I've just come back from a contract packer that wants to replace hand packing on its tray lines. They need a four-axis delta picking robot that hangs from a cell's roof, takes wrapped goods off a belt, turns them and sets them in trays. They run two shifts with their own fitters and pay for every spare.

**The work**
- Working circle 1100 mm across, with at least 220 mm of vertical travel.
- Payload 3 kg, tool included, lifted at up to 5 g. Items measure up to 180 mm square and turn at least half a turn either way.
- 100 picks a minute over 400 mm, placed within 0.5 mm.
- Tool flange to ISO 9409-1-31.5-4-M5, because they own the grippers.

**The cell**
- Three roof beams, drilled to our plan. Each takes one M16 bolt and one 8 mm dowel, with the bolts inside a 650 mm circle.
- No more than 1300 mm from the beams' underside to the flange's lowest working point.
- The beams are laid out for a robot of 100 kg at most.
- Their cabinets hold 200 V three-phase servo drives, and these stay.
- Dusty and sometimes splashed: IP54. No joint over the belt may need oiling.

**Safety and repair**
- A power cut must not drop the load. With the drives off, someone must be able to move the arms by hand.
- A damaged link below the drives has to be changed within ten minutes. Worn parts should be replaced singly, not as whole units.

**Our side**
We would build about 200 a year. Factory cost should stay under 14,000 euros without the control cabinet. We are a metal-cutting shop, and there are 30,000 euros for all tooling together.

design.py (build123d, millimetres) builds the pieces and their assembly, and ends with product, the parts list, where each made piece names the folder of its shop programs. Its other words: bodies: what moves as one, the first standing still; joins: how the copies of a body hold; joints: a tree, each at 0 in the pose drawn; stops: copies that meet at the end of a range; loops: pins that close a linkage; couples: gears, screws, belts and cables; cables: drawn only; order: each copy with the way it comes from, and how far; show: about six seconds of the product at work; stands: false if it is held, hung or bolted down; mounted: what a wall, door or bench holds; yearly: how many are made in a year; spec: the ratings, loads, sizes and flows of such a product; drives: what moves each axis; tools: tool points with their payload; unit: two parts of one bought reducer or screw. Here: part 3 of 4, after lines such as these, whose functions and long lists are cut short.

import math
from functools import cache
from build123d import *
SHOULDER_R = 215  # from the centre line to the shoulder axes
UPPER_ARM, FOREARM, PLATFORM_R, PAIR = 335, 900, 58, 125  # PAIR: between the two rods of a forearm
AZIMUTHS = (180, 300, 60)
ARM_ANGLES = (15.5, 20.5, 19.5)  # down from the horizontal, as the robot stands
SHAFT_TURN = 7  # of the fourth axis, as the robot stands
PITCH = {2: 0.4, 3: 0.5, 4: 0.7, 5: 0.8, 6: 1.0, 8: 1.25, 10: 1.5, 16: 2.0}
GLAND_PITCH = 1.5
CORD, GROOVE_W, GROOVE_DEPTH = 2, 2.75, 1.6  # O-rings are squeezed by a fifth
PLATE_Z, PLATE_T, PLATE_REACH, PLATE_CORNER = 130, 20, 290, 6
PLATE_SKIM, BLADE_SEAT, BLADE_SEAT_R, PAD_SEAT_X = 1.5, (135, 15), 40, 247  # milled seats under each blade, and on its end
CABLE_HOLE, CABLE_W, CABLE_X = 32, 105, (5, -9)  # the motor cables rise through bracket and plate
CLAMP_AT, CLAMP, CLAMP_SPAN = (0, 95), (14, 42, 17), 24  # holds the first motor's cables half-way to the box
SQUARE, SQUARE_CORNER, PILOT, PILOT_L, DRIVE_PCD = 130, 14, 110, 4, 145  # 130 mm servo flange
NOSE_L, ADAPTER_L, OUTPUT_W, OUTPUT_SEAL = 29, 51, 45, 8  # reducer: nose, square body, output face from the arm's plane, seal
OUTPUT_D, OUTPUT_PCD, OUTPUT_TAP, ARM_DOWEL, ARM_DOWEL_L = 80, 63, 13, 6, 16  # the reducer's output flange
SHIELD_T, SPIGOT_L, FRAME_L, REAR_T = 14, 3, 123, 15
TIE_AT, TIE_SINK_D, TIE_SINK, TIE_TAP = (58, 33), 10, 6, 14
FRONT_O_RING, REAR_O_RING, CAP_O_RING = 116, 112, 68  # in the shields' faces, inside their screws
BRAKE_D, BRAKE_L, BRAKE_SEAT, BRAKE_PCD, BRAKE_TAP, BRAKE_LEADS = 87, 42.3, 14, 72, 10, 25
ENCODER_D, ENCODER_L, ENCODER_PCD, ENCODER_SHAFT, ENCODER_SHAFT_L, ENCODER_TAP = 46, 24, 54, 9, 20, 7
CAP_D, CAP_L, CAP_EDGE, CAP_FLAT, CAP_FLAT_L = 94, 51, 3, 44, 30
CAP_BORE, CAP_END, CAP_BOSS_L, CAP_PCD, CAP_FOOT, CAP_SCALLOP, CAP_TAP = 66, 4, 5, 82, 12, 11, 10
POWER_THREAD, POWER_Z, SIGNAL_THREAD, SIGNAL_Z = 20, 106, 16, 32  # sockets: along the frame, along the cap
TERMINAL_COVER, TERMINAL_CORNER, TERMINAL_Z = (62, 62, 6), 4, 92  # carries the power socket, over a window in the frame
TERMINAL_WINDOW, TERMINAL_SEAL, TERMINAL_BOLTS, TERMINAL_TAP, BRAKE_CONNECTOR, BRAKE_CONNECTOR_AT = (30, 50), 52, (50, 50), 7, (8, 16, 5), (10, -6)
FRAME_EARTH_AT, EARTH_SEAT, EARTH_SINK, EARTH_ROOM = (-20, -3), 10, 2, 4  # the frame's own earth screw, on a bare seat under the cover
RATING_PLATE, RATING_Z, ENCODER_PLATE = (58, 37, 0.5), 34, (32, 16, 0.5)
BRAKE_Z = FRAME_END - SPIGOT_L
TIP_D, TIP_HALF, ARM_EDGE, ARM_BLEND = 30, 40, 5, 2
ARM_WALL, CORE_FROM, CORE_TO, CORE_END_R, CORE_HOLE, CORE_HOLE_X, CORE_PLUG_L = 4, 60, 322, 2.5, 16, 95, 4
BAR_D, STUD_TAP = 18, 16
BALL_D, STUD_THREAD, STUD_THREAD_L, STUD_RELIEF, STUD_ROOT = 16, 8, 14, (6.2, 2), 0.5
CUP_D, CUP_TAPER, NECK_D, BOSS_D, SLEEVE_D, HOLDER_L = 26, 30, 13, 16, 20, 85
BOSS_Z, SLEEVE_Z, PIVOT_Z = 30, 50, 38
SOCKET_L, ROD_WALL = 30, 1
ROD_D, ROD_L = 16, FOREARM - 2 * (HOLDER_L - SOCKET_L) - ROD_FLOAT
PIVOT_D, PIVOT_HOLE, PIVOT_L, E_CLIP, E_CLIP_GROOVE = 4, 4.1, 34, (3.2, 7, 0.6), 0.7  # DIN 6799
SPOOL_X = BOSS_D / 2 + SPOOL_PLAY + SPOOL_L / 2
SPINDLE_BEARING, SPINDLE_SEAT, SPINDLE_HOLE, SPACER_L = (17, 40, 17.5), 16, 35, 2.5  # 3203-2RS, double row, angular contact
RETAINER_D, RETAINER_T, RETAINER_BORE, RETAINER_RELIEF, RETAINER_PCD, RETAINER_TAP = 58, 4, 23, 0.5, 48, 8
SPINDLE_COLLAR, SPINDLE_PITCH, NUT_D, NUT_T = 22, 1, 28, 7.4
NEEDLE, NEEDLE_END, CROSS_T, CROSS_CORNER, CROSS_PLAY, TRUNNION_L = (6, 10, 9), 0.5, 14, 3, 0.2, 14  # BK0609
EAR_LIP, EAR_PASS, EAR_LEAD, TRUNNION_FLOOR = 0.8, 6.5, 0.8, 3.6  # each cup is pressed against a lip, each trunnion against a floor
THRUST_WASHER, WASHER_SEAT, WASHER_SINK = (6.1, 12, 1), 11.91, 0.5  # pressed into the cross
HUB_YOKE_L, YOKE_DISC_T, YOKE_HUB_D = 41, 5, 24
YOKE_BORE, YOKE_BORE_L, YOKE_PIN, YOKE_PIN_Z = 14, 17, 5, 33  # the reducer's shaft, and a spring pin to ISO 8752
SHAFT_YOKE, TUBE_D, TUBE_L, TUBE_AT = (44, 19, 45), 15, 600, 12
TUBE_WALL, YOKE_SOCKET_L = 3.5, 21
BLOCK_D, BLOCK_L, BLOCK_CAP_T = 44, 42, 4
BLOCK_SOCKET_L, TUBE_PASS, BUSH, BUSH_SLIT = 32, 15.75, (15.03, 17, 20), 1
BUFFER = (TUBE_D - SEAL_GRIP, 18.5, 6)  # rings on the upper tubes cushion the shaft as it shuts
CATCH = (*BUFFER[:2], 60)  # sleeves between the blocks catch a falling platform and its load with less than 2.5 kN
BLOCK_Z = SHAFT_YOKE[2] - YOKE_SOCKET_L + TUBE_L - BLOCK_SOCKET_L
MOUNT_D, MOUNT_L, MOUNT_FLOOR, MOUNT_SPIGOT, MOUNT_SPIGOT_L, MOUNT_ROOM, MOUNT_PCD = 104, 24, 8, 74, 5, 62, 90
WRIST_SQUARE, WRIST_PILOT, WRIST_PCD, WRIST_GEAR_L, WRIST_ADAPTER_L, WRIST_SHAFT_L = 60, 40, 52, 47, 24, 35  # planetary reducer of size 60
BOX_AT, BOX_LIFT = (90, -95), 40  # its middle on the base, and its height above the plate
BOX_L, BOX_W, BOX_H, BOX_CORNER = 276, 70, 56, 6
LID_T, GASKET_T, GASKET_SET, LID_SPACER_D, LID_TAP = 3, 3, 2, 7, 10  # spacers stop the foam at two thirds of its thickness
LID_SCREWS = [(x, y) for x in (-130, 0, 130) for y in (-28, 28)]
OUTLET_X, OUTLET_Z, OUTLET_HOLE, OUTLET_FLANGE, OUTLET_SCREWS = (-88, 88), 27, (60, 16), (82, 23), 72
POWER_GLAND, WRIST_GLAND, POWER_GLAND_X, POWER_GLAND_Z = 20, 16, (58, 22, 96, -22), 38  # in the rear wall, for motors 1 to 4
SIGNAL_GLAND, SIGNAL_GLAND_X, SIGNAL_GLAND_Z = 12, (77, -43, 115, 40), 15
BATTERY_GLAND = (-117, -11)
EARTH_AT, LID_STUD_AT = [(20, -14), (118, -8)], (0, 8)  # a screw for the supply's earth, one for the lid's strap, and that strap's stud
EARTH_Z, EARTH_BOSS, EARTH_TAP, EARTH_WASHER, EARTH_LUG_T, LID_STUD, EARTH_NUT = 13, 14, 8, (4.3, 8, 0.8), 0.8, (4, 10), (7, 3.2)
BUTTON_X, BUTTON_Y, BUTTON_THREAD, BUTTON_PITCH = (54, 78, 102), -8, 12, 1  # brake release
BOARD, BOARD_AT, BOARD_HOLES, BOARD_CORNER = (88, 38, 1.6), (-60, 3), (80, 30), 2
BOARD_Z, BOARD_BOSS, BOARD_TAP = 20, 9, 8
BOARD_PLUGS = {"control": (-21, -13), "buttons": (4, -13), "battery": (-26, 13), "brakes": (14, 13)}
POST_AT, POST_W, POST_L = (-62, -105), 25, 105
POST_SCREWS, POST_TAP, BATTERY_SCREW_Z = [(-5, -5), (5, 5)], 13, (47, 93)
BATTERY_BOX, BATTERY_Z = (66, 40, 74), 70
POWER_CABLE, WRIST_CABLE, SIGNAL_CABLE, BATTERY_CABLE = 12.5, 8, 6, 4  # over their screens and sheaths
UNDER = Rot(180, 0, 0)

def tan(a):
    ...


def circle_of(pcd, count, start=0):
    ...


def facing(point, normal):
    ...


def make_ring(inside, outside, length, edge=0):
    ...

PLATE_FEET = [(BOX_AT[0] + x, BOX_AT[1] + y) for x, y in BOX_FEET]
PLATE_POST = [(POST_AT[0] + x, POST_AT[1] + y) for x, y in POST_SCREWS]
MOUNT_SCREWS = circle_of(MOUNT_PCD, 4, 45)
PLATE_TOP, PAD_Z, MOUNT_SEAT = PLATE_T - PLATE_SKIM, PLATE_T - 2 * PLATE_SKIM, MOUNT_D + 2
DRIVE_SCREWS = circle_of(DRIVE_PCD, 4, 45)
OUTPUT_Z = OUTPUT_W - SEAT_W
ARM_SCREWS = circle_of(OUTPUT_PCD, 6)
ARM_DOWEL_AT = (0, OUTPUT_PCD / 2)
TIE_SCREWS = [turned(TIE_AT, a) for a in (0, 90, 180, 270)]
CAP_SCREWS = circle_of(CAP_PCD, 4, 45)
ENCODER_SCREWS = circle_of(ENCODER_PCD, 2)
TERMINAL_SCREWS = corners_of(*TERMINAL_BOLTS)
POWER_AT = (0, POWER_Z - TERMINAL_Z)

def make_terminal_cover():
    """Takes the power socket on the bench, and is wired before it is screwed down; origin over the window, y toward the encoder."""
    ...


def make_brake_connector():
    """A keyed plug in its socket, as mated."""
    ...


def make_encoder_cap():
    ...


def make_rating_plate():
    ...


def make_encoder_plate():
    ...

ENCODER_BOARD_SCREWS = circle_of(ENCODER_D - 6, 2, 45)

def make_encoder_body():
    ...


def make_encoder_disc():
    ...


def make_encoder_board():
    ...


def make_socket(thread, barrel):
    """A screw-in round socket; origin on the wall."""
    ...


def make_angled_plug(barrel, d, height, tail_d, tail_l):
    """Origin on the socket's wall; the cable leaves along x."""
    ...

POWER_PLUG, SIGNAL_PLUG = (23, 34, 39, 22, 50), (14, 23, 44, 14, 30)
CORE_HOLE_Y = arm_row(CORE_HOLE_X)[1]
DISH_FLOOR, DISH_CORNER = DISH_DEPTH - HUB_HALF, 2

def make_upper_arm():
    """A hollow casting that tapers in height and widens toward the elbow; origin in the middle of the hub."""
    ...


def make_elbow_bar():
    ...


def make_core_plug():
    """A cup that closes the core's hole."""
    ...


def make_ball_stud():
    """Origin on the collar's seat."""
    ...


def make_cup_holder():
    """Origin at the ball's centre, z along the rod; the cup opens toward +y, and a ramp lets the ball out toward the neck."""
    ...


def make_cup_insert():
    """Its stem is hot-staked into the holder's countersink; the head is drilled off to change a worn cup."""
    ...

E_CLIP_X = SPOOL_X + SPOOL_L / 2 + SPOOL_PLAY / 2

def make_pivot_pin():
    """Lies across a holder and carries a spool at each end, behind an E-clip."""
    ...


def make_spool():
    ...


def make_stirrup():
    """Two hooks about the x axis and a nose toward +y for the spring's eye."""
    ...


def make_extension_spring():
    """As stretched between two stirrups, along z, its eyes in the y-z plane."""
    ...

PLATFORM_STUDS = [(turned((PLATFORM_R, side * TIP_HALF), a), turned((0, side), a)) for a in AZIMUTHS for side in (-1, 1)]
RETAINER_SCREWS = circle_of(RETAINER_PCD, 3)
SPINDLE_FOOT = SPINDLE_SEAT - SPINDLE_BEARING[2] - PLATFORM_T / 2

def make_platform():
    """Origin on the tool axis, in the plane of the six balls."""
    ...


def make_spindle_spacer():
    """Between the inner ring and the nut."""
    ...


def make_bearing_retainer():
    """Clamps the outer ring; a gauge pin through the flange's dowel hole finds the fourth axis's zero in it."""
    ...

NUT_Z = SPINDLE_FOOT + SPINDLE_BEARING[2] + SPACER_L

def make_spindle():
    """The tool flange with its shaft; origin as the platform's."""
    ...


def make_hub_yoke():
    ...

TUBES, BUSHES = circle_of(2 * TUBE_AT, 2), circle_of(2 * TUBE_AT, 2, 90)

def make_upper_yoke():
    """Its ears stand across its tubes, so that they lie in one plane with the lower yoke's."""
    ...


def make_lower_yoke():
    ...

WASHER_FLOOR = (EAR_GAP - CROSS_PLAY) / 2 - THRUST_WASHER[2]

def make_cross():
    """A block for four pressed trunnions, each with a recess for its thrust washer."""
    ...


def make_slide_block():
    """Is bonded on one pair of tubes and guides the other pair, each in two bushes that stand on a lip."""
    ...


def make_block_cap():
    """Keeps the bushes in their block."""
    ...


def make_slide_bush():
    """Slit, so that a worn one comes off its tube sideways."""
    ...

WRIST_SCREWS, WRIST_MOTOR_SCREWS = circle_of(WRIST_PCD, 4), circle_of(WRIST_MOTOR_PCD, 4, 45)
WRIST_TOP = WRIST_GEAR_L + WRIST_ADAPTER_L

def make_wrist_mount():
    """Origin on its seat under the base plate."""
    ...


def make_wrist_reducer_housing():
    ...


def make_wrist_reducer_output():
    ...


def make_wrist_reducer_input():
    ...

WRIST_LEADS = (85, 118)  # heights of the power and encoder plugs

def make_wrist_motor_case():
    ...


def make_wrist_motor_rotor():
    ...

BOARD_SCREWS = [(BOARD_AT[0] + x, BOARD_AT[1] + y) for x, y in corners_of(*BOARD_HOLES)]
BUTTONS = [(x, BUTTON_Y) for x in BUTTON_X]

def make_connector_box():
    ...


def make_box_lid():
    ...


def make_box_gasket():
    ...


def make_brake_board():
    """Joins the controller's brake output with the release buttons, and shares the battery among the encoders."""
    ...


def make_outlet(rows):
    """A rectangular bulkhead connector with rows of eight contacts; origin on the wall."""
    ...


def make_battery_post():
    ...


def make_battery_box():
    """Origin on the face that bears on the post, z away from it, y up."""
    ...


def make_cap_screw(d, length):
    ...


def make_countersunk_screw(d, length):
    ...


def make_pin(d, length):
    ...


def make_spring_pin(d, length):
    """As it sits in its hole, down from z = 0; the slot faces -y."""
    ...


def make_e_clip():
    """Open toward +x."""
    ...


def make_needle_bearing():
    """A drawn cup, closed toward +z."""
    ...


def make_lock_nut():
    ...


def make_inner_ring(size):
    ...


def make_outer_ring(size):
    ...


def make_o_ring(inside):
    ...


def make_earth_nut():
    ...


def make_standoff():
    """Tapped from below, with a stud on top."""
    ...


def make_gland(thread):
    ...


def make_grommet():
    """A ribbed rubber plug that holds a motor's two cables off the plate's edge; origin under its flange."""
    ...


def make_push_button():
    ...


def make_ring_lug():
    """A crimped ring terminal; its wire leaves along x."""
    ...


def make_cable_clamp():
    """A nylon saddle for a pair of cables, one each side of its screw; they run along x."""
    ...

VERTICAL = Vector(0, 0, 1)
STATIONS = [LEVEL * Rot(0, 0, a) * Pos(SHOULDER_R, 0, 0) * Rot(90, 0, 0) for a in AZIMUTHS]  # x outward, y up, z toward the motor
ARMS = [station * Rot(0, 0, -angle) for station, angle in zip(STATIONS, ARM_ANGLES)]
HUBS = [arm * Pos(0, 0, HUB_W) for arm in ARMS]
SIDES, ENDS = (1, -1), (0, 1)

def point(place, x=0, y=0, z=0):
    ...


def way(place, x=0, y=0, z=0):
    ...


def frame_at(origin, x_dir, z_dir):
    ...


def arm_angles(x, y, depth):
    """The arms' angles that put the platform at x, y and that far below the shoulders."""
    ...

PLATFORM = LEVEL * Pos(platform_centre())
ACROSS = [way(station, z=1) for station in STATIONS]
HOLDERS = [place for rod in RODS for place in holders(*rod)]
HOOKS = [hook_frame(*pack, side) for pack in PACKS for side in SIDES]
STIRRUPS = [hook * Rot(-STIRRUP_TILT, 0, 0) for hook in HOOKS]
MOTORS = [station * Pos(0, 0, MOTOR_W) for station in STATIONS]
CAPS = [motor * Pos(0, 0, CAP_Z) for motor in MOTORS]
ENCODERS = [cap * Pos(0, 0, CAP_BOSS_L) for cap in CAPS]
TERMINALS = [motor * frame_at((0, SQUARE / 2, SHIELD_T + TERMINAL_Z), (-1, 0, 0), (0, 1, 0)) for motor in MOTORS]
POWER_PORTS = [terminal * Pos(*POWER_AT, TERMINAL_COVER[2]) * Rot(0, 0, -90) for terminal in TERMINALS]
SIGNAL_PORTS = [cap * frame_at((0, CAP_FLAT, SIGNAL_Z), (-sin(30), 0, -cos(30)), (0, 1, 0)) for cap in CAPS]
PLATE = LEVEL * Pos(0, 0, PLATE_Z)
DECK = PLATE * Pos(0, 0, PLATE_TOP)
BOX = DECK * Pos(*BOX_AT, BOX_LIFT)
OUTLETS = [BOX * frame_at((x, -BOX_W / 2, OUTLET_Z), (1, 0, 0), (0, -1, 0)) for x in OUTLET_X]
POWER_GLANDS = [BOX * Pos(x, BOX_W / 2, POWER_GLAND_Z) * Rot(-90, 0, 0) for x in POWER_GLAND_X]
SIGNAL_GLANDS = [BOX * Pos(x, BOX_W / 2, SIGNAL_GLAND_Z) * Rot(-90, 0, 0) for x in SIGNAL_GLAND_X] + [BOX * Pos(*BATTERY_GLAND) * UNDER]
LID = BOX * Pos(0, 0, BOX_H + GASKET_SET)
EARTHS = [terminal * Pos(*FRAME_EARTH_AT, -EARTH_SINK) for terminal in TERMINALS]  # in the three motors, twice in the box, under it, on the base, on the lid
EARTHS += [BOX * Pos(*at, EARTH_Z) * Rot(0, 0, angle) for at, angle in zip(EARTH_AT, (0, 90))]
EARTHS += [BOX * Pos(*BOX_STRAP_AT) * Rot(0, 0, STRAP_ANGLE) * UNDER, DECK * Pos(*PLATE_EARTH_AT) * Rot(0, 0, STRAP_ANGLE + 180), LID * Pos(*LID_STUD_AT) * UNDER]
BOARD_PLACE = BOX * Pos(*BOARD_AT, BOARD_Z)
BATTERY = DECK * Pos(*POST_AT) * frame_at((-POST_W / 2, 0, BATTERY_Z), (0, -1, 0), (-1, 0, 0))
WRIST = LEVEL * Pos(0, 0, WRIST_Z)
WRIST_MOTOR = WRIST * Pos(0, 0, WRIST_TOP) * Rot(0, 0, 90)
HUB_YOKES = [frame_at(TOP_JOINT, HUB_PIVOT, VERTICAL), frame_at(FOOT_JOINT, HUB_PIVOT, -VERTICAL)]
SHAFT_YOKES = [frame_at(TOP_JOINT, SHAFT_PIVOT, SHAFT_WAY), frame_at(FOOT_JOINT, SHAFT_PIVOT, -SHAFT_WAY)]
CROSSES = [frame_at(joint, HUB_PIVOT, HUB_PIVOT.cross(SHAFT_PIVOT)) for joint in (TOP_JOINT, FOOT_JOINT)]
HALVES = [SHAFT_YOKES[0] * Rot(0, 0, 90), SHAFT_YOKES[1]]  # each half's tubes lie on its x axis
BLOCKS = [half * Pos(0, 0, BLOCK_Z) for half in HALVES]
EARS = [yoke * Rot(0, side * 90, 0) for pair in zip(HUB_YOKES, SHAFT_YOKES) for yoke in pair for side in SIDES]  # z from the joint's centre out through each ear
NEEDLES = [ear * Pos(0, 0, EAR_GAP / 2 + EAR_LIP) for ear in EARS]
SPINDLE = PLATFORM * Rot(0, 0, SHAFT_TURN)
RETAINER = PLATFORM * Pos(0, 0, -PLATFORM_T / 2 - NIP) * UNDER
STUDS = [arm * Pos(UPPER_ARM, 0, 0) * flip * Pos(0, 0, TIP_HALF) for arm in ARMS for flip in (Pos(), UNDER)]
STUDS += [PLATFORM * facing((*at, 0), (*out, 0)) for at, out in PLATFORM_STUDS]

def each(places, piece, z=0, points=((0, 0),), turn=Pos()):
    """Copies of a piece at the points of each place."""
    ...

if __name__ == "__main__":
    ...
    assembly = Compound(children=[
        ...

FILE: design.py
        *each(MOTORS, make_cap_screw(5, 20), TIE_SINK, TIE_SCREWS, UNDER),  # Front shield screw
        *each(CAPS, make_cap_screw(5, 20), -TIE_SINK, TIE_SCREWS),  # Rear shield screw
        *each(ENCODERS, make_encoder_body()),  # Encoder body
        *each(ENCODERS, make_encoder_disc()),  # Encoder disc
        *each(ENCODERS, make_encoder_board(), ENCODER_L),  # Encoder board
        *each(ENCODERS, make_cap_screw(2, 6), ENCODER_L + 1.6, ENCODER_BOARD_SCREWS),  # Encoder board screw
        *each(ENCODERS, make_cap_screw(3, 8), 2.5, ENCODER_SCREWS),  # Encoder screw
        *each(CAPS, make_encoder_cap()),  # Encoder cap
        *each(CAPS, make_cap_screw(4, 20), CAP_FOOT, CAP_SCREWS),  # Cap screw
        *each([motor * frame_at((SQUARE / 2, 0, SHIELD_T + RATING_Z), (0, 0, 1), (1, 0, 0)) for motor in MOTORS], make_rating_plate()),  # Rating plate
        *each(CAPS, make_encoder_plate(), CAP_L),  # Encoder plate
        *each(TERMINALS, make_terminal_cover()),  # Terminal cover
        *each(TERMINALS, make_o_ring(TERMINAL_SEAL), GROOVE_DEPTH / 2),  # Terminal O-ring
        *each(TERMINALS, make_cap_screw(3, 12), TERMINAL_COVER[2], TERMINAL_SCREWS),  # Terminal screw
        *each(TERMINALS, make_brake_connector(), 0, [BRAKE_CONNECTOR_AT]),  # Brake connector
        *each(POWER_PORTS, make_socket(POWER_THREAD, POWER_PLUG[0])),  # Power socket
        *each(POWER_PORTS, make_angled_plug(*POWER_PLUG)),  # Power plug
        *each(SIGNAL_PORTS, make_socket(SIGNAL_THREAD, SIGNAL_PLUG[0])),  # Encoder socket
        *each(SIGNAL_PORTS, make_angled_plug(*SIGNAL_PLUG)),  # Encoder plug
        *each(MOTORS, make_cap_screw(8, 80), SHIELD_T, DRIVE_SCREWS),  # Drive screw
        *each(HUBS, make_upper_arm()),  # Upper arm
        *each(ARMS, make_pin(ARM_DOWEL, ARM_DOWEL_L), OUTPUT_W - ARM_DOWEL_L / 2, [ARM_DOWEL_AT]),  # Arm dowel
        *each(HUBS, make_cap_screw(8, 30), DISH_FLOOR, ARM_SCREWS, UNDER),  # Arm screw
        *each([hub * facing((CORE_HOLE_X, CORE_HOLE_Y, 0), (0, -1, 0)) for hub in HUBS], make_core_plug()),  # Core plug
        *each(ARMS, make_elbow_bar(), 0, [(UPPER_ARM, 0)]),  # Elbow bar
        *each(STUDS, make_ball_stud()),  # Ball stud
        *each(HOLDERS[::2], make_ring(ROD_D - 2 * ROD_WALL, ROD_D, ROD_L), HOLDER_L - SOCKET_L),  # Forearm tube
        *each(HOLDERS, make_cup_holder()),  # Cup holder
        *each(HOLDERS, make_cup_insert(), turn=Rot(-90, 0, 0)),  # Cup insert
        *each(HOLDERS, make_pivot_pin(), PIVOT_Z, turn=Rot(0, 90, 0)),  # Pivot pin
        *each(HOLDERS, make_spool(), PIVOT_Z, circle_of(2 * SPOOL_X, 2), Rot(0, 90, 0)),  # Spool
        *each(HOLDERS, make_e_clip(), PIVOT_Z, circle_of(2 * E_CLIP_X + E_CLIP_GROOVE, 2), Rot(0, 90, 0) * Pos(0, 0, -E_CLIP[2] / 2)),  # Spool clip
        *each(STIRRUPS, make_stirrup()),  # Stirrup
        *each(HOOKS[::2], make_extension_spring(), 0, [(0, PAIR / 2)], Rot(-90, 0, 0)),  # Extension spring
        PLATFORM * make_platform(),  # Platform-1
        PLATFORM * Pos(0, 0, SPINDLE_FOOT) * make_outer_ring(SPINDLE_BEARING),  # Spindle bearing outer ring-1
        SPINDLE * Pos(0, 0, SPINDLE_FOOT) * make_inner_ring(SPINDLE_BEARING),  # Spindle bearing inner ring-1
        SPINDLE * Pos(0, 0, NUT_Z - SPACER_L) * make_spindle_spacer(),  # Spindle spacer-1
        RETAINER * make_bearing_retainer(),  # Bearing retainer-1
        *each([RETAINER], make_countersunk_screw(3, 10), RETAINER_T, RETAINER_SCREWS),  # Retainer screw
        SPINDLE * make_spindle(),  # Spindle-1
        SPINDLE * Pos(0, 0, NUT_Z) * make_lock_nut(),  # Spindle nut-1
        *each(HUB_YOKES, make_hub_yoke()),  # Hub yoke
        *each(HUB_YOKES, make_spring_pin(YOKE_PIN, YOKE_HUB_D), YOKE_PIN_Z, [(0, YOKE_HUB_D / 2)], Rot(-90, 0, 90)),  # Yoke pin
        *each(CROSSES, make_cross()),  # Cross
        *each(EARS, make_pin(NEEDLE[0], TRUNNION_L), TRUNNION_FLOOR),  # Trunnion
        *each(NEEDLES, make_needle_bearing()),  # Needle bearing
        *each(EARS, make_ring(*THRUST_WASHER), WASHER_FLOOR),  # Thrust washer
        SHAFT_YOKES[0] * make_upper_yoke(),  # Upper yoke-1
        SHAFT_YOKES[1] * make_lower_yoke(),  # Lower yoke-1
        *each(HALVES, make_ring(TUBE_D - 2 * TUBE_WALL, TUBE_D, TUBE_L), SHAFT_YOKE[2] - YOKE_SOCKET_L, TUBES),  # Shaft tube
        *each(HALVES[:1], make_ring(*BUFFER), SHAFT_YOKE[2], TUBES),  # Slide buffer
        *each(HALVES[:1], make_ring(*CATCH), BLOCK_Z - CATCH[2], TUBES),  # Catch buffer
        *each(BLOCKS, make_slide_block()),  # Slide block
        *each([block * Pos(0, 0, z) for block in BLOCKS for z in (BLOCK_L - 2 * BUSH[2], BLOCK_L - BUSH[2])], make_slide_bush(), 0, BUSHES),  # Slide bush
        *each(BLOCKS, make_block_cap(), BLOCK_L),  # Block cap
        *each(BLOCKS, make_countersunk_screw(5, 12), BLOCK_L + BLOCK_CAP_T, TUBES),  # Block screw
        PLATE * make_wrist_mount(),  # Wrist mount-1
        *each([PLATE], make_cap_screw(6, 35), -MOUNT_L, MOUNT_SCREWS, UNDER),  # Mount screw
        WRIST * make_wrist_reducer_housing(),  # Wrist reducer housing-1
        WRIST * Rot(0, 0, SHAFT_TURN) * make_wrist_reducer_output(),  # Wrist reducer output-1
        WRIST * make_wrist_reducer_input(),  # Wrist reducer input-1
        *each([WRIST], make_cap_screw(5, 16), -MOUNT_FLOOR, WRIST_SCREWS, UNDER),  # Wrist reducer screw

        WRIST_MOTOR * make_wrist_motor_case(),  # Wrist motor case-1
        WRIST_MOTOR * make_wrist_motor_rotor(),  # Wrist motor rotor-1
        *each([WRIST_MOTOR], make_cap_screw(4, 16), 7, WRIST_MOTOR_SCREWS),  # Wrist motor screw
        *each([DECK], make_standoff(), 0, PLATE_FEET),  # Box standoff
        BOX * make_connector_box(),  # Connector box-1
        *each([PLATE], make_cap_screw(6, 30), -PLATE_SKIM, PLATE_FEET, UNDER),  # Box screw
        *each(OUTLETS[1:], make_outlet((-3.5, 3.5))),  # Power outlet
        *each(OUTLETS[:1], make_outlet((-4.5, 0, 4.5))),  # Signal outlet
        *each(OUTLETS, make_cap_screw(3, 8), 3, circle_of(OUTLET_SCREWS, 2)),  # Outlet screw
        *each(POWER_GLANDS[:3], make_gland(POWER_GLAND)),  # Power gland
        POWER_GLANDS[3] * make_gland(WRIST_GLAND),  # Wrist gland-1
        *each(SIGNAL_GLANDS, make_gland(SIGNAL_GLAND)),  # Signal gland
        *each([BOX], make_push_button(), 0, BUTTONS, UNDER),  # Brake button
        *each(EARTHS, make_ring(*EARTH_WASHER)),  # Earth lock washer
        *each(EARTHS, make_ring_lug(), EARTH_WASHER[2]),  # Earth lug
        *each(EARTHS[:-1], make_cap_screw(4, 8), EARTH_WASHER[2] + EARTH_LUG_T),  # Earth screw
        EARTHS[-1] * Pos(0, 0, -LID_T) * make_pin(*LID_STUD),  # Lid stud-1
        EARTHS[-1] * Pos(0, 0, EARTH_WASHER[2] + EARTH_LUG_T) * make_earth_nut(),  # Earth nut-1
        BOARD_PLACE * make_brake_board(),  # Brake board-1
        *each([BOX], make_cap_screw(3, 8), BOARD_Z + BOARD[2], BOARD_SCREWS),  # Board screw
        BOX * Pos(0, 0, BOX_H + (GASKET_SET - GASKET_T) / 2) * make_box_gasket(),  # Box gasket-1
        *each([BOX], make_ring(4.3, LID_SPACER_D, GASKET_SET), BOX_H, LID_SCREWS),  # Lid spacer
        LID * make_box_lid(),  # Box lid-1
        *each([LID], make_cap_screw(4, 12), LID_T, LID_SCREWS),  # Lid screw
        DECK * Pos(*POST_AT) * make_battery_post(),  # Battery post-1
        *each([PLATE], make_cap_screw(6, 30), -PLATE_SKIM, PLATE_POST, UNDER),  # Post screw
        BATTERY * make_battery_box(),  # Battery box-1
        *each([BATTERY], make_cap_screw(4, 12), 4, [(0, z - BATTERY_Z) for z in BATTERY_SCREW_Z]),  # Battery box screw
        *each([DECK * Rot(0, 0, a) for a in AZIMUTHS], make_grommet(), 0, [(SHOULDER_R, -CABLE_W)]),  # Cable grommet
        DECK * Pos(*CLAMP_AT) * make_cable_clamp(),  # Cable clamp-1
        DECK * Pos(*CLAMP_AT, CLAMP[2]) * make_cap_screw(6, 30),  # Clamp screw-1
    ])


# ================================================================ the product
def made(name, material, finish, *threads, **more):
    return {name: {"folder": name.lower().replace(" ", "_"), "material": material, "finish": finish, **({"threads": list(threads)} if threads else {}), **more}}


def bought(name, what, material, finish, grams, *threads, **more):
    return {name: {"bought": what, "material": material, "finish": finish, "grams": grams, **({"threads": list(threads)} if threads else {}), **more}}


def standard(sizes):
    return {name: {"bought": size} for name, size in sizes.items()}


def thread(male, d, start, end, pitch=None):
    return {"male": male, "d": d, "pitch": pitch or PITCH[d], "from": list(start), "to": list(end)}


def taps(d, points, z, depth):
    return [thread(False, d, (x, y, z), (x, y, z + depth)) for x, y in points]


def nth(name, i, count=1):
    """The copies of a piece that belong to the i-th drive, rod or joint."""
    return [f"{name}-{i * count + k + 1}" for k in range(count)]


def set_of(i, *names):
    return [copy for name in names for copy in (nth(name, i) if isinstance(name, str) else nth(name[0], i, name[1]))]


def join(i, a, b, how):
    return [[p, q, how] for p in set_of(i, a) for q in set_of(i, b)]


def put(copies, direction=None, travel=40, **more):
    return {"put": copies, **({"from": direction, "travel": travel} if direction is not None else {}), **more}


def group(name, *steps):
    return {"group": name, "steps": list(steps)}


def hinge(name, on, moves, at, axis, **more):
    return {"name": name, "type": "hinge", "on": on, "moves": moves, "at": at, "axis": axis, **more}


def cable(d, finish, *corners):
    """A fixed cable through corners that are rounded to three and a third diameters."""
    through = [["frame", corners[0], (corners[1] - corners[0]).normalized()]]
    for before, corner, after in zip(corners, corners[1:], corners[2:]):
        come, go = (corner - before).normalized(), (after - corner).normalized()
        run = 3.3 * d * tan(come.get_angle(go) / 2)
        through += [["frame", corner - come * run, come], ["frame", corner + go * run, go]]
    return {"d": d, "finish": finish, "through": through + [["frame", corners[-1], (corners[-1] - corners[-2]).normalized()]]}


PALE, BLACK, ANODISED, BRIGHT = "#cfd2c6 paint", "black paint", "black anodised", "aluminium"
REDUCER = "planetary reducer 110, flange output, two stages 25:1, keyed clamp hub 19, 3 arcmin, 200 N m rated, 350 N m peak"
SERVO = "frameless servo motor 115 x 40, 200 V, 1.5 kW, 4.8 N m rated, 14.3 N m peak, 4500 rpm"
BRAKE = "spring-applied servo holding brake with friction flange, 4 N m, 24 V, 20 W, bore 14"
ENCODER = "absolute multi-turn encoder 23 bit, hollow shaft 9 with clamp ring, 5 V, battery-backed"
SPINDLE_BALLS = "double row angular contact ball bearing 3203-2RS, 17 x 40 x 17.5, clearance C2, static rating 8.8 kN"
WRIST_REDUCER = "planetary reducer 60, 5:1, shaft 14 cross-drilled to order, clamp hub 14"
WRIST_SERVO = "AC servo motor 60, 200 V, 400 W, 1.27 N m rated, 3.8 N m peak, with absolute encoder"
SHOULDERS = [f"shoulder {i + 1}" for i in range(3)]
BUFFERS = set_of(0, ("Slide buffer", 2), ("Catch buffer", 2))


def earth_steps(k, direction, travel=40):
    """Screws the k-th earth lug down on its serrated washer."""
    return [put(nth(f"Earth {name}", k), direction, travel) for name in ("lock washer", "lug", "screw")]


def drive_steps(i):
    """Builds a motor on the bench, then sets reducer, motor and arm on their bracket; both sockets are screwed in before they are wired."""
    back, front, top, side = ACROSS[i], -ACROSS[i], VERTICAL, way(STATIONS[i], x=1)
    return [
        group(f"stator {i + 1}", put(nth("Motor frame", i)), put(set_of(i, "Stator stack", ("Stator winding", 2)), front, 90),
              put(nth("Stator pin", i), side), put(nth("Rating plate", i), side), *earth_steps(i, top)),
        group(f"rotor {i + 1}", put(nth("Motor shaft", i)), put(nth("Magnet rotor", i), back, 170),
              put(set_of(i, "Front bearing outer ring", "Front bearing inner ring"), front, 60), put(set_of(i, "Shaft key", "Brake key"), top)),
        group(f"brake {i + 1}", put(nth("Rear shield", i)), put(set_of(i, "Wave spring", "Rear O-ring"), front),
              put(set_of(i, "Rear bearing outer ring", "Rear bearing inner ring"), front),
              put(set_of(i, "Brake body", "Brake armature", "Brake disc"), front), put(nth("Brake screw", i, 3), front, 70)),
        group(f"cover {i + 1}", put(nth("Terminal cover", i)), put(nth("Power socket", i), top), put(set_of(i, "Brake connector", "Terminal O-ring"), -top)),
        group(f"cap {i + 1}", put(nth("Encoder cap", i)), put(nth("Encoder socket", i), top), put(nth("Encoder plate", i), back)),
        group(f"motor {i + 1}", put(nth("Front shield", i)), put([f"@rotor {i + 1}"], back, 60), put(nth("Shaft seal", i), front),
              put(nth("Front O-ring", i), back, 180), put([f"@stator {i + 1}"], back, 180), put(nth("Front shield screw", i, 4), front),
              put([f"@brake {i + 1}"], back, 110),  # a sleeve through the shield's hole presses the rear bearing on by its inner ring
              put(nth("Rear shield screw", i, 4), back), put(set_of(i, "Encoder body", "Encoder disc", "Encoder board"), back),
              put(set_of(i, ("Encoder screw", 2), ("Encoder board screw", 2), "Cap O-ring"), back), put([f"@cap {i + 1}"], back),
              put(nth("Cap screw", i, 4), back, 70), put([f"@cover {i + 1}"], top), put(nth("Terminal screw", i, 4), top), put(nth("Flange O-ring", i), front)),
        group(f"reducer {i + 1}", put(set_of(i, "Reducer housing", "Reducer output", "Output plug", "Reducer stage", "Reducer input", "Output bearing outer ring",
                                             "Output bearing inner ring", "Output seal")), put(nth("Reducer dowel", i), front)),
        put([f"@reducer {i + 1}"], back, 150), put(nth("Reducer screw", i, 4), back, 70),
        put([f"@motor {i + 1}"], back, 70), put(nth("Drive screw", i, 4), back, 220), put(set_of(i, "Power plug", "Encoder plug"), top),
        group(f"arm {i + 1}", put(nth("Upper arm", i)), put(nth("Elbow bar", i), back, 90), put(nth("Ball stud", 2 * i), back),
              put(nth("Ball stud", 2 * i + 1), front), put(nth("Core plug", i), way(ARMS[i], y=-1))),
        put(nth("Arm dowel", i), front), put([f"@arm {i + 1}"], front), put(nth("Arm screw", i, 6), front)]


def rod_steps(r):
    """Fits both holders of a rod and bonds them on their tube in the length jig."""
    steps = []
    for h in (2 * r, 2 * r + 1):
        pin_way = way(HOLDERS[h], x=1)
        steps.append(group(f"holder {h + 1}", put(nth("Cup holder", h)), put(nth("Cup insert", h), way(HOLDERS[h], y=1)), put(nth("Pivot pin", h), pin_way),
                           put(nth("Spool", 2 * h), pin_way), put(nth("Spool", 2 * h + 1), -pin_way), put(nth("Spool clip", h, 2), way(HOLDERS[h], z=1), 15)))
    return steps + [group(f"rod {r + 1}", put(nth("Forearm tube", r)), *[put([f"@holder {h + 1}"], way(HOLDERS[h], z=-1)) for h in (2 * r, 2 * r + 1)])]


def half_steps(j, yoke):
    """One half of the shaft: its universal joint, its tubes, and on them the other half's block between the buffers."""
    out, along = {k: way(EARS[k], z=1) for k in range(4 * j, 4 * j + 4)}, way(HALVES[j], z=1)
    block = [put([f"@block {2 - j}"], along, 420)]
    return [group(f"cross {j + 1}", put(nth("Cross", j)), *[put(nth("Thrust washer", k), out[k]) for k in out]),
            group(f"half {j + 1}", put([yoke]), put([f"@cross {j + 1}"], -along), put(nth("Hub yoke", j), way(HUB_YOKES[j], z=1)),
                  *[put(nth(name, k), out[k], 25) for name in ("Trunnion", "Needle bearing") for k in out], put(nth("Shaft tube", j, 2), along),
                  *(block if j else [put(nth("Slide buffer", 0, 2), along, 600), *block, put(nth("Catch buffer", 0, 2), along, 110)]))]


def pack_steps(p):
    """Hooks two stirrups over their spools and the spring between them."""
    stirrups = [put(nth("Stirrup", k), path=[way(STIRRUPS[k], y=-1) * 8, way(STIRRUPS[k], z=1) * 12, way(STIRRUPS[k], y=1) * 28, way(STATIONS[p // 2], x=1) * 80]) for k in (2 * p, 2 * p + 1)]
    return stirrups + [put(nth("Extension spring", p), in_place="threaded")]  # it is stretched, and its open eyes are hooked over the noses


def motor_cables(i):
    """From a motor's two plugs under its bracket's flange, up through the base and across it to the box."""
    at, deck = lambda x, y, w: point(STATIONS[i], x, y, w), lambda x, y, z: point(DECK, x, y, z)
    power_in, signal_in = POWER_GLANDS[i], SIGNAL_GLANDS[i]
    power_x, signal_x = power_in.position.X, signal_in.position.X
    power_top, signal_top = BOX_LIFT + POWER_GLAND_Z, BOX_LIFT + SIGNAL_GLAND_Z
    power, signal = lambda y, w=CABLE_W: at(CABLE_X[0], y, w), lambda y, w=CABLE_W: at(CABLE_X[1], y, w)
    over, low = lambda z: PLATE_Z + PLATE_TOP + z, POWER_CABLE / 2 + 0.5
    power_clamp, signal_clamp = [lambda x, side=side: deck(x, CLAMP_AT[1] + side * CLAMP_SPAN / 2, CLAMP[2] / 2) for side in SIDES]
    power_run, signal_run = [
        ([power(over(80)), power_clamp(-110), power_clamp(60), deck(power_x, 40, power_top)],
         [signal(over(30)), signal_clamp(-110), signal_clamp(signal_x - 40), deck(signal_x, 20, signal_top)]),
        ([power(over(80)), deck(power_x - 44, -150, low), deck(power_x - 44, 10, low), deck(power_x, 10, power_top)],
         [signal(over(27)), deck(signal_x, -150, 12), deck(signal_x, -10, 12), deck(signal_x, -10, signal_top)]),
        ([power(over(power_top)), deck(power_x, 20, power_top)], [signal(over(signal_top)), deck(signal_x, 20, signal_top)])][i]
    power_out, signal_out = [plug[2] - plug[3] / 2 - 2 for plug in (POWER_PLUG, SIGNAL_PLUG)]
    return [
        cable(POWER_CABLE, "black rubber", point(POWER_PORTS[i], POWER_PLUG[4], 0, power_out), point(POWER_PORTS[i], POWER_PLUG[4] + 9, 0, power_out),
              power(62), *power_run, point(power_in, z=-8)),
        cable(SIGNAL_CABLE, "black rubber", point(SIGNAL_PORTS[i], SIGNAL_PLUG[4], 0, signal_out), point(SIGNAL_PORTS[i], 80, 0, signal_out),
              signal(78, 160), signal(78), *signal_run, point(signal_in, z=-8))]


def motor_leads(i):
    """Inside a motor each lead lies in a loop, so that terminal cover and encoder cap lift a hand's width for wiring and unplugging; the earth lead is the longest."""
    at, cap = lambda *corners: [point(TERMINALS[i], *corner) for corner in corners], lambda *corners: [point(CAPS[i], *corner) for corner in corners]
    socket, (near, far) = (POWER_AT[1], TERMINAL_COVER[2] - 8), [BRAKE_CONNECTOR_AT[1] + side * BRAKE_CONNECTOR[1] / 2 for side in SIDES]
    runs = [cable(2, f"{colour} plastic", *at((x, -29, -15), (x, -23.5, -11.5), (11, -12, z), (11, 21, z), (-11, 21, z), (-11, -8, z), (6, -8, z), (6, 4, z), (3 + x, *socket)))
            for x, z, colour in ((2.5, -10.5, "red"), (0, -8.4, "white"), (-2.5, -6.3, "black"))]
    runs.append(cable(2, "green plastic", point(EARTHS[i], 15, 0, 3), *at((2, FRAME_EARTH_AT[1], 1), (2, FRAME_EARTH_AT[1], -15), (16, FRAME_EARTH_AT[1], -15), (16, 21, -15),
                                                                         (-16, 21, -15), (-16, -12, -15), (-1, -12, -17.5), (0, 17, -17.5), (0, 17, socket[1]))))
    coil = (BRAKE_Z - BRAKE_LEADS - SHIELD_T - TERMINAL_Z, (BRAKE_D - SQUARE) / 2)
    for x in (9.7, 11.5):
        runs.append(cable(1.6, "yellow plastic", *at((3 - x, *coil), (3 - x, coil[0], -3.5), (-x, x + 9.5, -3.5), (x, x + 9.5, -3.5), (x, near, -3.5))))
        runs.append(cable(1.6, "yellow plastic", *at((x - 1.5, far, -2), (x - 1.5, -10 - x, -2), (7 - x, -10 - x, -2), (7 - x, 6, -3.5), (7 - x, *socket))))
    return runs + [cable(2, "grey plastic", *cap((0, CAP_FLAT - 8, z - 1), (0, 27, z - 1), (24, 14, z + 4), (24, -16, z + 4), (0, -26, z + 4), (0, 0, z), (0, 11, z)))
                   for z in (SIGNAL_Z, SIGNAL_Z + 2)]


def box_cables():
    """The fourth motor's cables, the battery's lead and the wiring inside the box."""
    at, deck = lambda x, y, z: point(BOX, x, y, z), lambda x, y, z: point(DECK, x, y, z)
    plug = lambda name, x=0, lift=0: point(BOARD_PLACE, BOARD_PLUGS[name][0] + x, BOARD_PLUGS[name][1], BOARD[2] + 7 + lift)
    lug = lambda k, x: point(EARTHS[k], x, 0, 3)
    wall, back = BOX_W / 2 - 8, 12 - BOX_W / 2
    motor, power, signal = lambda out, z: point(WRIST_MOTOR, WRIST_SQUARE / 2 + out, 0, z), POWER_GLANDS[3], SIGNAL_GLANDS[3]
    runs = [cable(WRIST_CABLE, "black rubber", motor(14, WRIST_LEADS[0]), motor(50, WRIST_LEADS[0]), point(power, z=140), point(power, z=-8)),
            cable(SIGNAL_CABLE, "black rubber", motor(14, WRIST_LEADS[1]), motor(40, WRIST_LEADS[1]), point(signal, 0, -50, 100), point(signal, z=55), point(signal, z=-8))]
    lead, entry = point(BATTERY, 0, -BATTERY_BOX[2] / 2, 20), SIGNAL_GLANDS[4].position
    runs.append(cable(BATTERY_CABLE, "black rubber", lead, lead - VERTICAL * 20, deck(-75, -135, 4), deck(entry.X, -135, 4), deck(entry.X, entry.Y, 4), entry + VERTICAL * 8))
    runs.append(cable(1.6, "red plastic", entry + VERTICAL * 8, at(*BATTERY_GLAND, 40), plug("battery", -2.5, 11), plug("battery", -2.5)))
    runs.append(cable(1.6, "red plastic", plug("battery", 2.5), plug("battery", 2.5, 9), at(SIGNAL_GLAND_X[1] - 8, 25, 38), at(SIGNAL_GLAND_X[1] - 8, 25, SIGNAL_GLAND_Z + 3),
                      at(SIGNAL_GLAND_X[1], wall, SIGNAL_GLAND_Z + 2)))
    for k, (power_x, signal_x) in enumerate(zip(sorted(POWER_GLAND_X), sorted(SIGNAL_GLAND_X))):
        x, pin = power_x, OUTLET_X[1] - 18 + 12 * k
        runs.append(cable(3, "black plastic", at(x, wall, POWER_GLAND_Z), at(x, 4 * k + 2, POWER_GLAND_Z), at(pin, 4 * k - 11, OUTLET_Z + 3.5), at(pin, back, OUTLET_Z + 3.5))
                    if abs(pin - x) > 25 else cable(3, "black plastic", at(x, wall, POWER_GLAND_Z), at(x, 15, POWER_GLAND_Z), at(pin, -11, OUTLET_Z + 3.5), at(pin, back, OUTLET_Z + 3.5)))
        x, pin, y = signal_x, OUTLET_X[0] + 6 * k, 10 - 3 * k
        runs.append(cable(2, "grey plastic", at(x, wall, SIGNAL_GLAND_Z), at(x, y, 14), at(pin, y, 14), at(pin, -17, 14), at(pin, -19, OUTLET_Z - 5.5), at(pin, back, OUTLET_Z - 2)))
    for k in range(3):
        runs.append(cable(1.6, "yellow plastic", plug("brakes", 5 * k - 5), plug("brakes", 5 * k - 5, 16 + 2 * k), at(POWER_GLAND_X[k], 16, 44 + 2 * k), at(POWER_GLAND_X[k], wall, POWER_GLAND_Z + 3)))
        runs.append(cable(1.6, "blue plastic", plug("buttons", 2.5 * k - 1.25), plug("buttons", 2.5 * k - 1.25, 12 + 2 * k), at(BUTTON_X[k] + 2.5, BUTTON_Y, 41 + 2 * k), at(BUTTON_X[k] + 2.5, BUTTON_Y, 15)))
        feed = [at(BUTTON_X[k - 1] - 2.5, BUTTON_Y, 15), at(BUTTON_X[k - 1] - 2.5, BUTTON_Y + 3, 23)] if k else [plug("buttons", -3.75), plug("buttons", -3.75, 10)]
        runs.append(cable(1.6, "red plastic", *feed, at(BUTTON_X[k] - 2.5, BUTTON_Y + 3, 23 if k else 39), at(BUTTON_X[k] - 2.5, BUTTON_Y, 15)))
    runs.append(cable(2, "grey plastic", plug("control"), plug("control", 0, 17), at(OUTLET_X[0] - 15, -15, 46), at(OUTLET_X[0] - 15, -15, OUTLET_Z + 3.5), at(OUTLET_X[0] - 15, back, OUTLET_Z + 3.5)))
    runs.append(cable(2.5, "green plastic", at(OUTLET_X[1] - 26, back, OUTLET_Z), at(OUTLET_X[1] - 26, EARTH_AT[0][1], OUTLET_Z), lug(3, 22), lug(3, 15)))
    runs.append(cable(2.5, "green plastic", lug(4, 15), lug(4, 25), lug(4, 25) + VERTICAL * 38, lug(7, 30), lug(7, 15)))
    runs.append(cable(2.5, "green plastic", lug(5, 15), lug(5, 25), lug(6, 25), lug(6, 15)))
    return runs


def move(x, y, depth, turn, seconds):
    angles = {joint: round(angle - stands, 1) for joint, angle, stands in zip(SHOULDERS, arm_angles(x, y, depth), ARM_ANGLES)}
    return {"move": {**angles, "tool": turn}, "seconds": seconds}


product = {
    "name": "Four-axis delta picking robot, 1100 mm",
    "yearly": 200,
    "pieces": {
        **made("Base plate", "mild steel S235", PALE), **made("Mount pad", "mild steel S235", PALE), **made("Drive bracket", "aluminium A356", PALE),
        **made("Front shield", "aluminium 6061-T6", ANODISED), **made("Motor frame", "aluminium 6063-T6", ANODISED),
        **made("Rear shield", "aluminium 6061-T6", ANODISED), **made("Encoder cap", "aluminium 6061-T6", ANODISED),
        **made("Motor shaft", "steel C45", "steel"), **made("Rating plate", "aluminium 5052-H32", BRIGHT),
        **made("Upper arm", "aluminium A356", BLACK),
        **made("Elbow bar", "aluminium 7075-T6", BRIGHT, *[thread(False, STUD_THREAD, (0, 0, s * TIP_HALF), (0, 0, s * (TIP_HALF - STUD_TAP))) for s in SIDES]),
        **made("Ball stud", "stainless steel 420", "steel", thread(True, STUD_THREAD, (0, 0, -STUD_RELIEF[1]), (0, 0, -STUD_THREAD_L))),
        **made("Cup holder", "aluminium 6061-T6", ANODISED), **made("Cup insert", "acetal (POM)", "white plastic", set=True), **made("Pivot pin", "stainless steel 303", "steel"),
        **made("Spool", "acetal (POM)", "white plastic"), **made("Stirrup", "stainless spring steel 301", "steel"),
        **made("Platform", "aluminium 6061-T6", ANODISED, *[thread(False, STUD_THREAD, (*at, 0), Vector(at) - Vector(out) * STUD_TAP) for at, out in PLATFORM_STUDS]),
        **made("Terminal cover", "aluminium 6061-T6", ANODISED), **made("Spindle spacer", "stainless steel 303", "steel"),
        **made("Bearing retainer", "aluminium 6061-T6", ANODISED), **made("Spindle", "stainless steel 303", "steel"), **made("Hub yoke", "aluminium 7075-T6", BRIGHT),
        **made("Upper yoke", "aluminium 7075-T6", ANODISED), **made("Lower yoke", "aluminium 7075-T6", ANODISED), **made("Cross", "alloy steel 42CrMo4", "nickel"),
        **made("Slide block", "aluminium 6061-T6", BRIGHT), **made("Block cap", "aluminium 6061-T6", BRIGHT),
        **made("Encoder plate", "aluminium 5052-H32", BRIGHT), **made("Wrist mount", "aluminium 6061-T6", BRIGHT),
        **made("Connector box", "aluminium A356", PALE), **made("Box lid", "aluminium 5052-H32", PALE), **made("Box gasket", "foam", "black foam"),
        **made("Brake board", "FR4", "green"), **made("Battery post", "aluminium 6061-T6", "grey anodised"),
        **bought("Reducer housing", REDUCER, "steel and aluminium", BLACK, 2000),
        **bought("Reducer output", REDUCER, "steel", "blackened steel", 1050, *taps(8, ARM_SCREWS, OUTPUT_Z, OUTPUT_TAP)),
        **bought("Output plug", REDUCER, "steel", "zinc steel", 6), **bought("Reducer stage", REDUCER, "steel", "steel", 330), **bought("Reducer input", REDUCER, "steel", "steel", 210),
        **bought("Output bearing outer ring", REDUCER, "bearing steel 100Cr6", "steel", 230),
        **bought("Output bearing inner ring", REDUCER, "bearing steel 100Cr6", "steel", 120), **bought("Output seal", REDUCER, "rubber NBR", "black rubber", 30),
        **bought("Stator stack", SERVO, "laminated silicon steel", "steel", 1900), **bought("Stator winding", SERVO, "copper, potted", "copper", 260),
        # the rotor is sold in one kit with the stator, and listed apart because it goes on the shaft before the motor is closed
        **bought("Magnet rotor", "servo magnet rotor 69 x 40, bore 36, 10 poles", "steel ring with neodymium magnets", "nickel", 820),
        **bought("Brake body", BRAKE, "mild steel S235", "zinc steel", 876), **bought("Brake armature", BRAKE, "mild steel S235", "steel", 207),
        **bought("Brake disc", BRAKE, "steel hub, aluminium disc with linings", "black linings", 80),
        **bought("Encoder body", ENCODER, "PBT-GF30", "black plastic", 30, *taps(2, ENCODER_BOARD_SCREWS, ENCODER_L, -6)), **bought("Encoder disc", ENCODER, "aluminium", BRIGHT, 20),
        **bought("Encoder board", ENCODER, "FR4", "green", 8),
        **bought("Shaft key", "parallel key DIN 6885 A 6 x 6 x 16", "steel C45", "steel", 4), **bought("Brake key", "parallel key DIN 6885 A 5 x 5 x 12", "steel C45", "steel", 2.1),
        **bought("Wave spring", "bearing preload wave spring 27 x 21, 3.5 free, 2 fitted, 80 N", "spring steel", "steel", 1),
        **bought("Stator pin", "slotted spring pin ISO 8752 4 x 10, heavy duty, 11.24 kN", "spring steel", "blackened steel", 0.6),
        **bought("Brake connector", "keyed and latched wire-to-wire connector, 2 poles, 250 V, 3 A", "PA6", "white plastic", 1),
        **bought("Spindle bearing outer ring", SPINDLE_BALLS, "bearing steel 100Cr6", "steel", 68), **bought("Spindle bearing inner ring", SPINDLE_BALLS, "bearing steel 100Cr6", "steel", 28),
        **bought("Shaft seal", "rotary shaft seal 25 x 40 x 7, type A, fkm", "rubber FKM", "black rubber", 12),
        **bought("Power socket", "M23 power socket, 6 pins, 630 V, 28 A, M20 x 1.5", "brass", "nickel", 45,
                 thread(True, POWER_THREAD, (0, 0, 0), (0, 0, -8), GLAND_PITCH), thread(True, POWER_PLUG[0], (0, 0, 16), (0, 0, 5), 1)),
        **bought("Power plug", "M23 angled power plug, 6 pins, 630 V, 28 A", "zinc", "nickel", 120, thread(False, POWER_PLUG[0], (0, 0, 5), (0, 0, 16), 1)),
        **bought("Encoder socket", "round signal socket, 8 pins, 60 V, 2 A, M16 x 1.5", "brass", "brass", 20,
                 thread(True, SIGNAL_THREAD, (0, 0, 0), (0, 0, -8), GLAND_PITCH), thread(True, SIGNAL_PLUG[0], (0, 0, 16), (0, 0, 5), 1)),
        **bought("Encoder plug", "round angled signal plug, 8 pins, 60 V, 2 A", "brass", "brass", 50, thread(False, SIGNAL_PLUG[0], (0, 0, 5), (0, 0, 16), 1)),
        **bought("Core plug", "cup core plug DIN 443, 16", "steel", "blackened steel", 2),
        **bought("Forearm tube", f"carbon fibre tube {ROD_D} x {ROD_WALL} x {ROD_L}", "carbon fibre", "black plastic", 58),
        **bought("Shaft tube", f"ground high-modulus carbon fibre tube {TUBE_D} x {TUBE_WALL} x {TUBE_L}, half of its plies at +-45 degrees and half lengthwise, E 150 GPa, G 38 GPa",
                 "carbon fibre", "black plastic", 125),
        **bought("Extension spring", "extension spring 2 x 14, 46 free, 59.6 fitted, 6.7 N/mm, 20 N initial tension, 110 N", "stainless spring steel 301", "steel", 13, flexible=True),
        **bought("Slide bush", "slit dry-running plain bush 15 x 17 x 20, PV 1.3 MPa m/s", "PEEK with PTFE", "black plastic", 1.4),
        **bought("Slide buffer", "buffer ring 15 x 18.5 x 6, 90 Shore A", "TPU", "black rubber", 0.7),
        **bought("Catch buffer", "buffer sleeve 15 x 18.5 x 60, 90 Shore A", "TPU", "black rubber", 7),
        **bought("Needle bearing", "closed drawn cup needle bearing BK0609, 6 x 10 x 9, static rating 2.7 kN, greased", "bearing steel 100Cr6", "steel", 2.6),
        **bought("Thrust washer", "polymer thrust washer 6 x 12 x 1", "acetal (POM)", "grey plastic", 0.1),
        **bought("Trunnion", f"hardened dowel pin ISO 8734 {NEEDLE[0]} x {TRUNNION_L}", "bearing steel 100Cr6", "steel", 3.1),
        **bought("Yoke pin", "slotted spring pin ISO 8752 5 x 24, heavy duty, 17.54 kN", "spring steel", "blackened steel", 2.2),
        **bought("Spindle nut", "slotted bearing lock nut GUK M17 x 1, 28 x 7.4, with nylon ring", "steel", "zinc steel", 16,
                 thread(False, SPINDLE_BEARING[0], (0, 0, 0), (0, 0, NUT_T), SPINDLE_PITCH)),
        **bought("Wrist reducer housing", WRIST_REDUCER, "steel and aluminium", BLACK, 620, *taps(5, WRIST_SCREWS, 0, 10), *taps(4, WRIST_MOTOR_SCREWS, WRIST_TOP, -11)),
        **bought("Wrist reducer output", WRIST_REDUCER, "steel", "steel", 220), **bought("Wrist reducer input", WRIST_REDUCER, "steel", "steel", 90),
        **bought("Wrist motor case", WRIST_SERVO, "aluminium and steel", BLACK, 1050), **bought("Wrist motor rotor", WRIST_SERVO, "steel", "steel", 380),
        **bought("Box standoff", "hexagon standoff M6 x 40, male and female", "steel", "zinc steel", 26, *taps(6, [(0, 0)], 0, 14), thread(True, 6, (0, 0, BOX_LIFT), (0, 0, BOX_LIFT + 10))),
        **bought("Lid spacer", "spacer ring 4.3 x 7 x 2", "stainless steel 304", "steel", 0.4),
        **bought("Power outlet", "rectangular bulkhead connector with flange gasket and sealed screws, 16 power contacts and earth, 600 V, 30 A each, IP65", "aluminium and PC V0", "dark grey paint", 70),
        **bought("Signal outlet", "rectangular bulkhead connector with flange gasket and sealed screws, 24 contacts of 5 A, for the 24 V and 5 V supplies, IP65", "aluminium and PC V0", "dark grey paint", 70),
        **bought("Battery box", "encoder battery box with hatch, fuse and protected 3.6 V 8.5 Ah lithium cell", "ABS", "black plastic", 140),
        **bought("Brake button", "sealed momentary push button M12 x 1, 60 V DC, 2 A", "stainless steel 304", "steel", 8, thread(True, BUTTON_THREAD, (0, 0, 0), (0, 0, -11), BUTTON_PITCH)),
        **bought("Earth lug", "crimp ring terminal M4, 2.5 mm2", "copper", "tin", 1), **bought("Earth lock washer", "serrated lock washer DIN 6798 A 4.3", "spring steel", "zinc steel", 0.2),
        **bought("Cable clamp", f"twin cable clamp {POWER_CABLE} and {SIGNAL_CABLE}", "PA6", "black plastic", 8),
        **bought("Power gland", "cable gland M20 x 1.5, cable 7 to 13 mm, nylon, IP68", "PA6", "black plastic", 13, thread(True, POWER_GLAND, (0, 0, 0), (0, 0, -8), GLAND_PITCH)),
        **bought("Cable grommet", f"slit twin cable grommet for a {CABLE_HOLE} mm hole, cables {POWER_CABLE} and {SIGNAL_CABLE}", "rubber EPDM", "black rubber", 11),
        "Arm screw": {"bought": "ISO4762 M8x30", "finish": "zinc steel"},
        **standard({
            "Bracket dowel": "ISO2338 8x20", "Arm dowel": "ISO2338 6x16", "Reducer dowel": "ISO2338 6x16", "Spool clip": "DIN6799 3.2",
            "Bracket screw": "ISO4762 M10x35", "Pad screw": "ISO4762 M10x40", "Drive screw": "ISO4762 M8x80", "Reducer screw": "ISO4762 M6x50", "Terminal screw": "ISO4762 M3x12",
            "Brake screw": "ISO4762 M4x50", "Front shield screw": "ISO4762 M5x20", "Rear shield screw": "ISO4762 M5x20", "Encoder screw": "ISO4762 M3x8",
            "Encoder board screw": "ISO4762 M2x6", "Cap screw": "ISO4762 M4x20", "Retainer screw": "ISO10642 M3x10", "Block screw": "ISO10642 M5x12", "Mount screw": "ISO4762 M6x35",
            "Wrist reducer screw": "ISO4762 M5x16", "Wrist motor screw": "ISO4762 M4x16", "Box screw": "ISO4762 M6x30", "Outlet screw": "ISO4762 M3x8",
            "Board screw": "ISO4762 M3x8", "Lid screw": "ISO4762 M4x12", "Post screw": "ISO4762 M6x30", "Battery box screw": "ISO4762 M4x12",
            "Earth screw": "ISO4762 M4x8", "Lid stud": "STUD M4x10", "Earth nut": "ISO4032 M4", "Clamp screw": "ISO4762 M6x30", "Wrist gland": "GLAND M16", "Signal gland": "GLAND M12",
            **{f"{name} O-ring": f"ORING {size}x{CORD}" for name, size in (("Flange", PILOT), ("Front", FRONT_O_RING), ("Rear", REAR_O_RING), ("Cap", CAP_O_RING), ("Terminal", TERMINAL_SEAL))},
            **{f"{name} bearing {ring} ring": size for name, size in (("Front", "BEARING 6205"), ("Rear", "BEARING 6001")) for ring in ("outer", "inner")}})},
    "bodies": {
        "frame": ["Base plate-1"],
        **{f"arm {i + 1}": set_of(i, "Upper arm", "Reducer output", "Output plug", "Output bearing inner ring", "Arm dowel", ("Arm screw", 6), "Core plug", "Elbow bar", ("Ball stud", 2)) for i in range(3)},
        **{f"stage {i + 1}": nth("Reducer stage", i) for i in range(3)},
        **{f"rotor {i + 1}": set_of(i, "Motor shaft", "Magnet rotor", "Reducer input", "Shaft key", "Brake key", "Front bearing inner ring", "Rear bearing inner ring", "Brake disc", "Encoder disc") for i in range(3)},
        **{f"rod {r + 1}": set_of(r, "Forearm tube", ("Cup holder", 2), ("Cup insert", 2), ("Pivot pin", 2), ("Spool", 4), ("Spool clip", 4)) for r in range(6)},
        # a spring keeps its length in every pose, so it stands with its stirrups as one link; it keeps the cups on their balls until a blow from the side frees them
        **{f"spring pack {p + 1}": set_of(p, ("Stirrup", 2), "Extension spring") for p in range(6)},
        "platform": set_of(0, "Platform", "Spindle bearing outer ring", "Bearing retainer", ("Retainer screw", 3)) + nth("Ball stud", 1, 6),
        "spindle": set_of(0, "Spindle", "Spindle bearing inner ring", "Spindle spacer", "Spindle nut") + set_of(1, "Hub yoke", "Yoke pin") + nth("Needle bearing", 2, 2),
        "wrist rotor": set_of(0, "Wrist motor rotor", "Wrist reducer input"),
        "drive yoke": set_of(0, "Wrist reducer output", "Hub yoke", "Yoke pin", ("Needle bearing", 2)),
        **{f"{name} cross": set_of(j, "Cross", ("Trunnion", 4), ("Thrust washer", 4)) for j, name in enumerate(("upper", "lower"))},
        **{f"{name} shaft": [f"{name.capitalize()} yoke-1"] + nth("Needle bearing", 2 * j + 1, 2) + set_of(j, ("Shaft tube", 2), "Slide block", ("Slide bush", 4), "Block cap", ("Block screw", 2)) + buffers
           for j, (name, buffers) in enumerate((("upper", BUFFERS), ("lower", [])))}},
    "joins": [
        *[j for i in range(3) for a, b, how in (
            (("Bracket dowel", 2), "Drive bracket", "press"), ("Reducer dowel", "Reducer housing", "press"), ("Magnet rotor", "Motor shaft", "glue"),
            ("Stator stack", "Motor frame", "press"), ("Stator pin", "Motor frame", "press"), ("Encoder plate", "Encoder cap", "glue"), ("Brake connector", "Terminal cover", "glue"),
            ("Rating plate", "Motor frame", "glue"), ("Front bearing inner ring", "Motor shaft", "press"), ("Rear bearing inner ring", "Motor shaft", "press"),
            ("Front bearing outer ring", "Front shield", "glue"), ("Shaft seal", "Front shield", "press"), ("Shaft key", "Motor shaft", "press"), ("Brake key", "Motor shaft", "press"),
            ("Encoder disc", "Motor shaft", "clamp"), ("Reducer input", "Motor shaft", "clamp"), ("Arm dowel", "Reducer output", "press"), ("Elbow bar", "Upper arm", "glue"), ("Core plug", "Upper arm", "press"))
          for j in join(i, a, b, how)],
        *[j for r in range(6) for j in join(r, ("Cup holder", 2), "Forearm tube", "glue")],
        *[j for h in range(12) for j in join(h, "Cup insert", "Cup holder", "stake") + join(h, ("Spool clip", 2), "Pivot pin", "snap")],
        *[[grommet, "Base plate-1", "press"] for grommet in nth("Cable grommet", 0, 3)], ["Lid stud-1", "Box lid-1", "press"],
        *[j for k in ENDS for a, b in ((("Trunnion", 4), "Cross"), (("Thrust washer", 4), "Cross"), ("Yoke pin", "Hub yoke")) for j in join(k, a, b, "press")],
        *[[needle, yoke, "press"] for k, yoke in enumerate(("Hub yoke-1", "Upper yoke-1", "Hub yoke-2", "Lower yoke-1")) for needle in nth("Needle bearing", k, 2)],
        *[[tube, yoke, "glue"] for k, yoke in enumerate(("Upper yoke-1", "Lower yoke-1")) for tube in nth("Shaft tube", k, 2)],
        *[j for k in ENDS for j in join(k, ("Shaft tube", 2), "Slide block", "glue")],
        *[[ring, f"Shaft tube-{k % 2 + 1}", "press"] for k, ring in enumerate(BUFFERS)],
        ["Wrist motor rotor-1", "Wrist reducer input-1", "clamp"]],
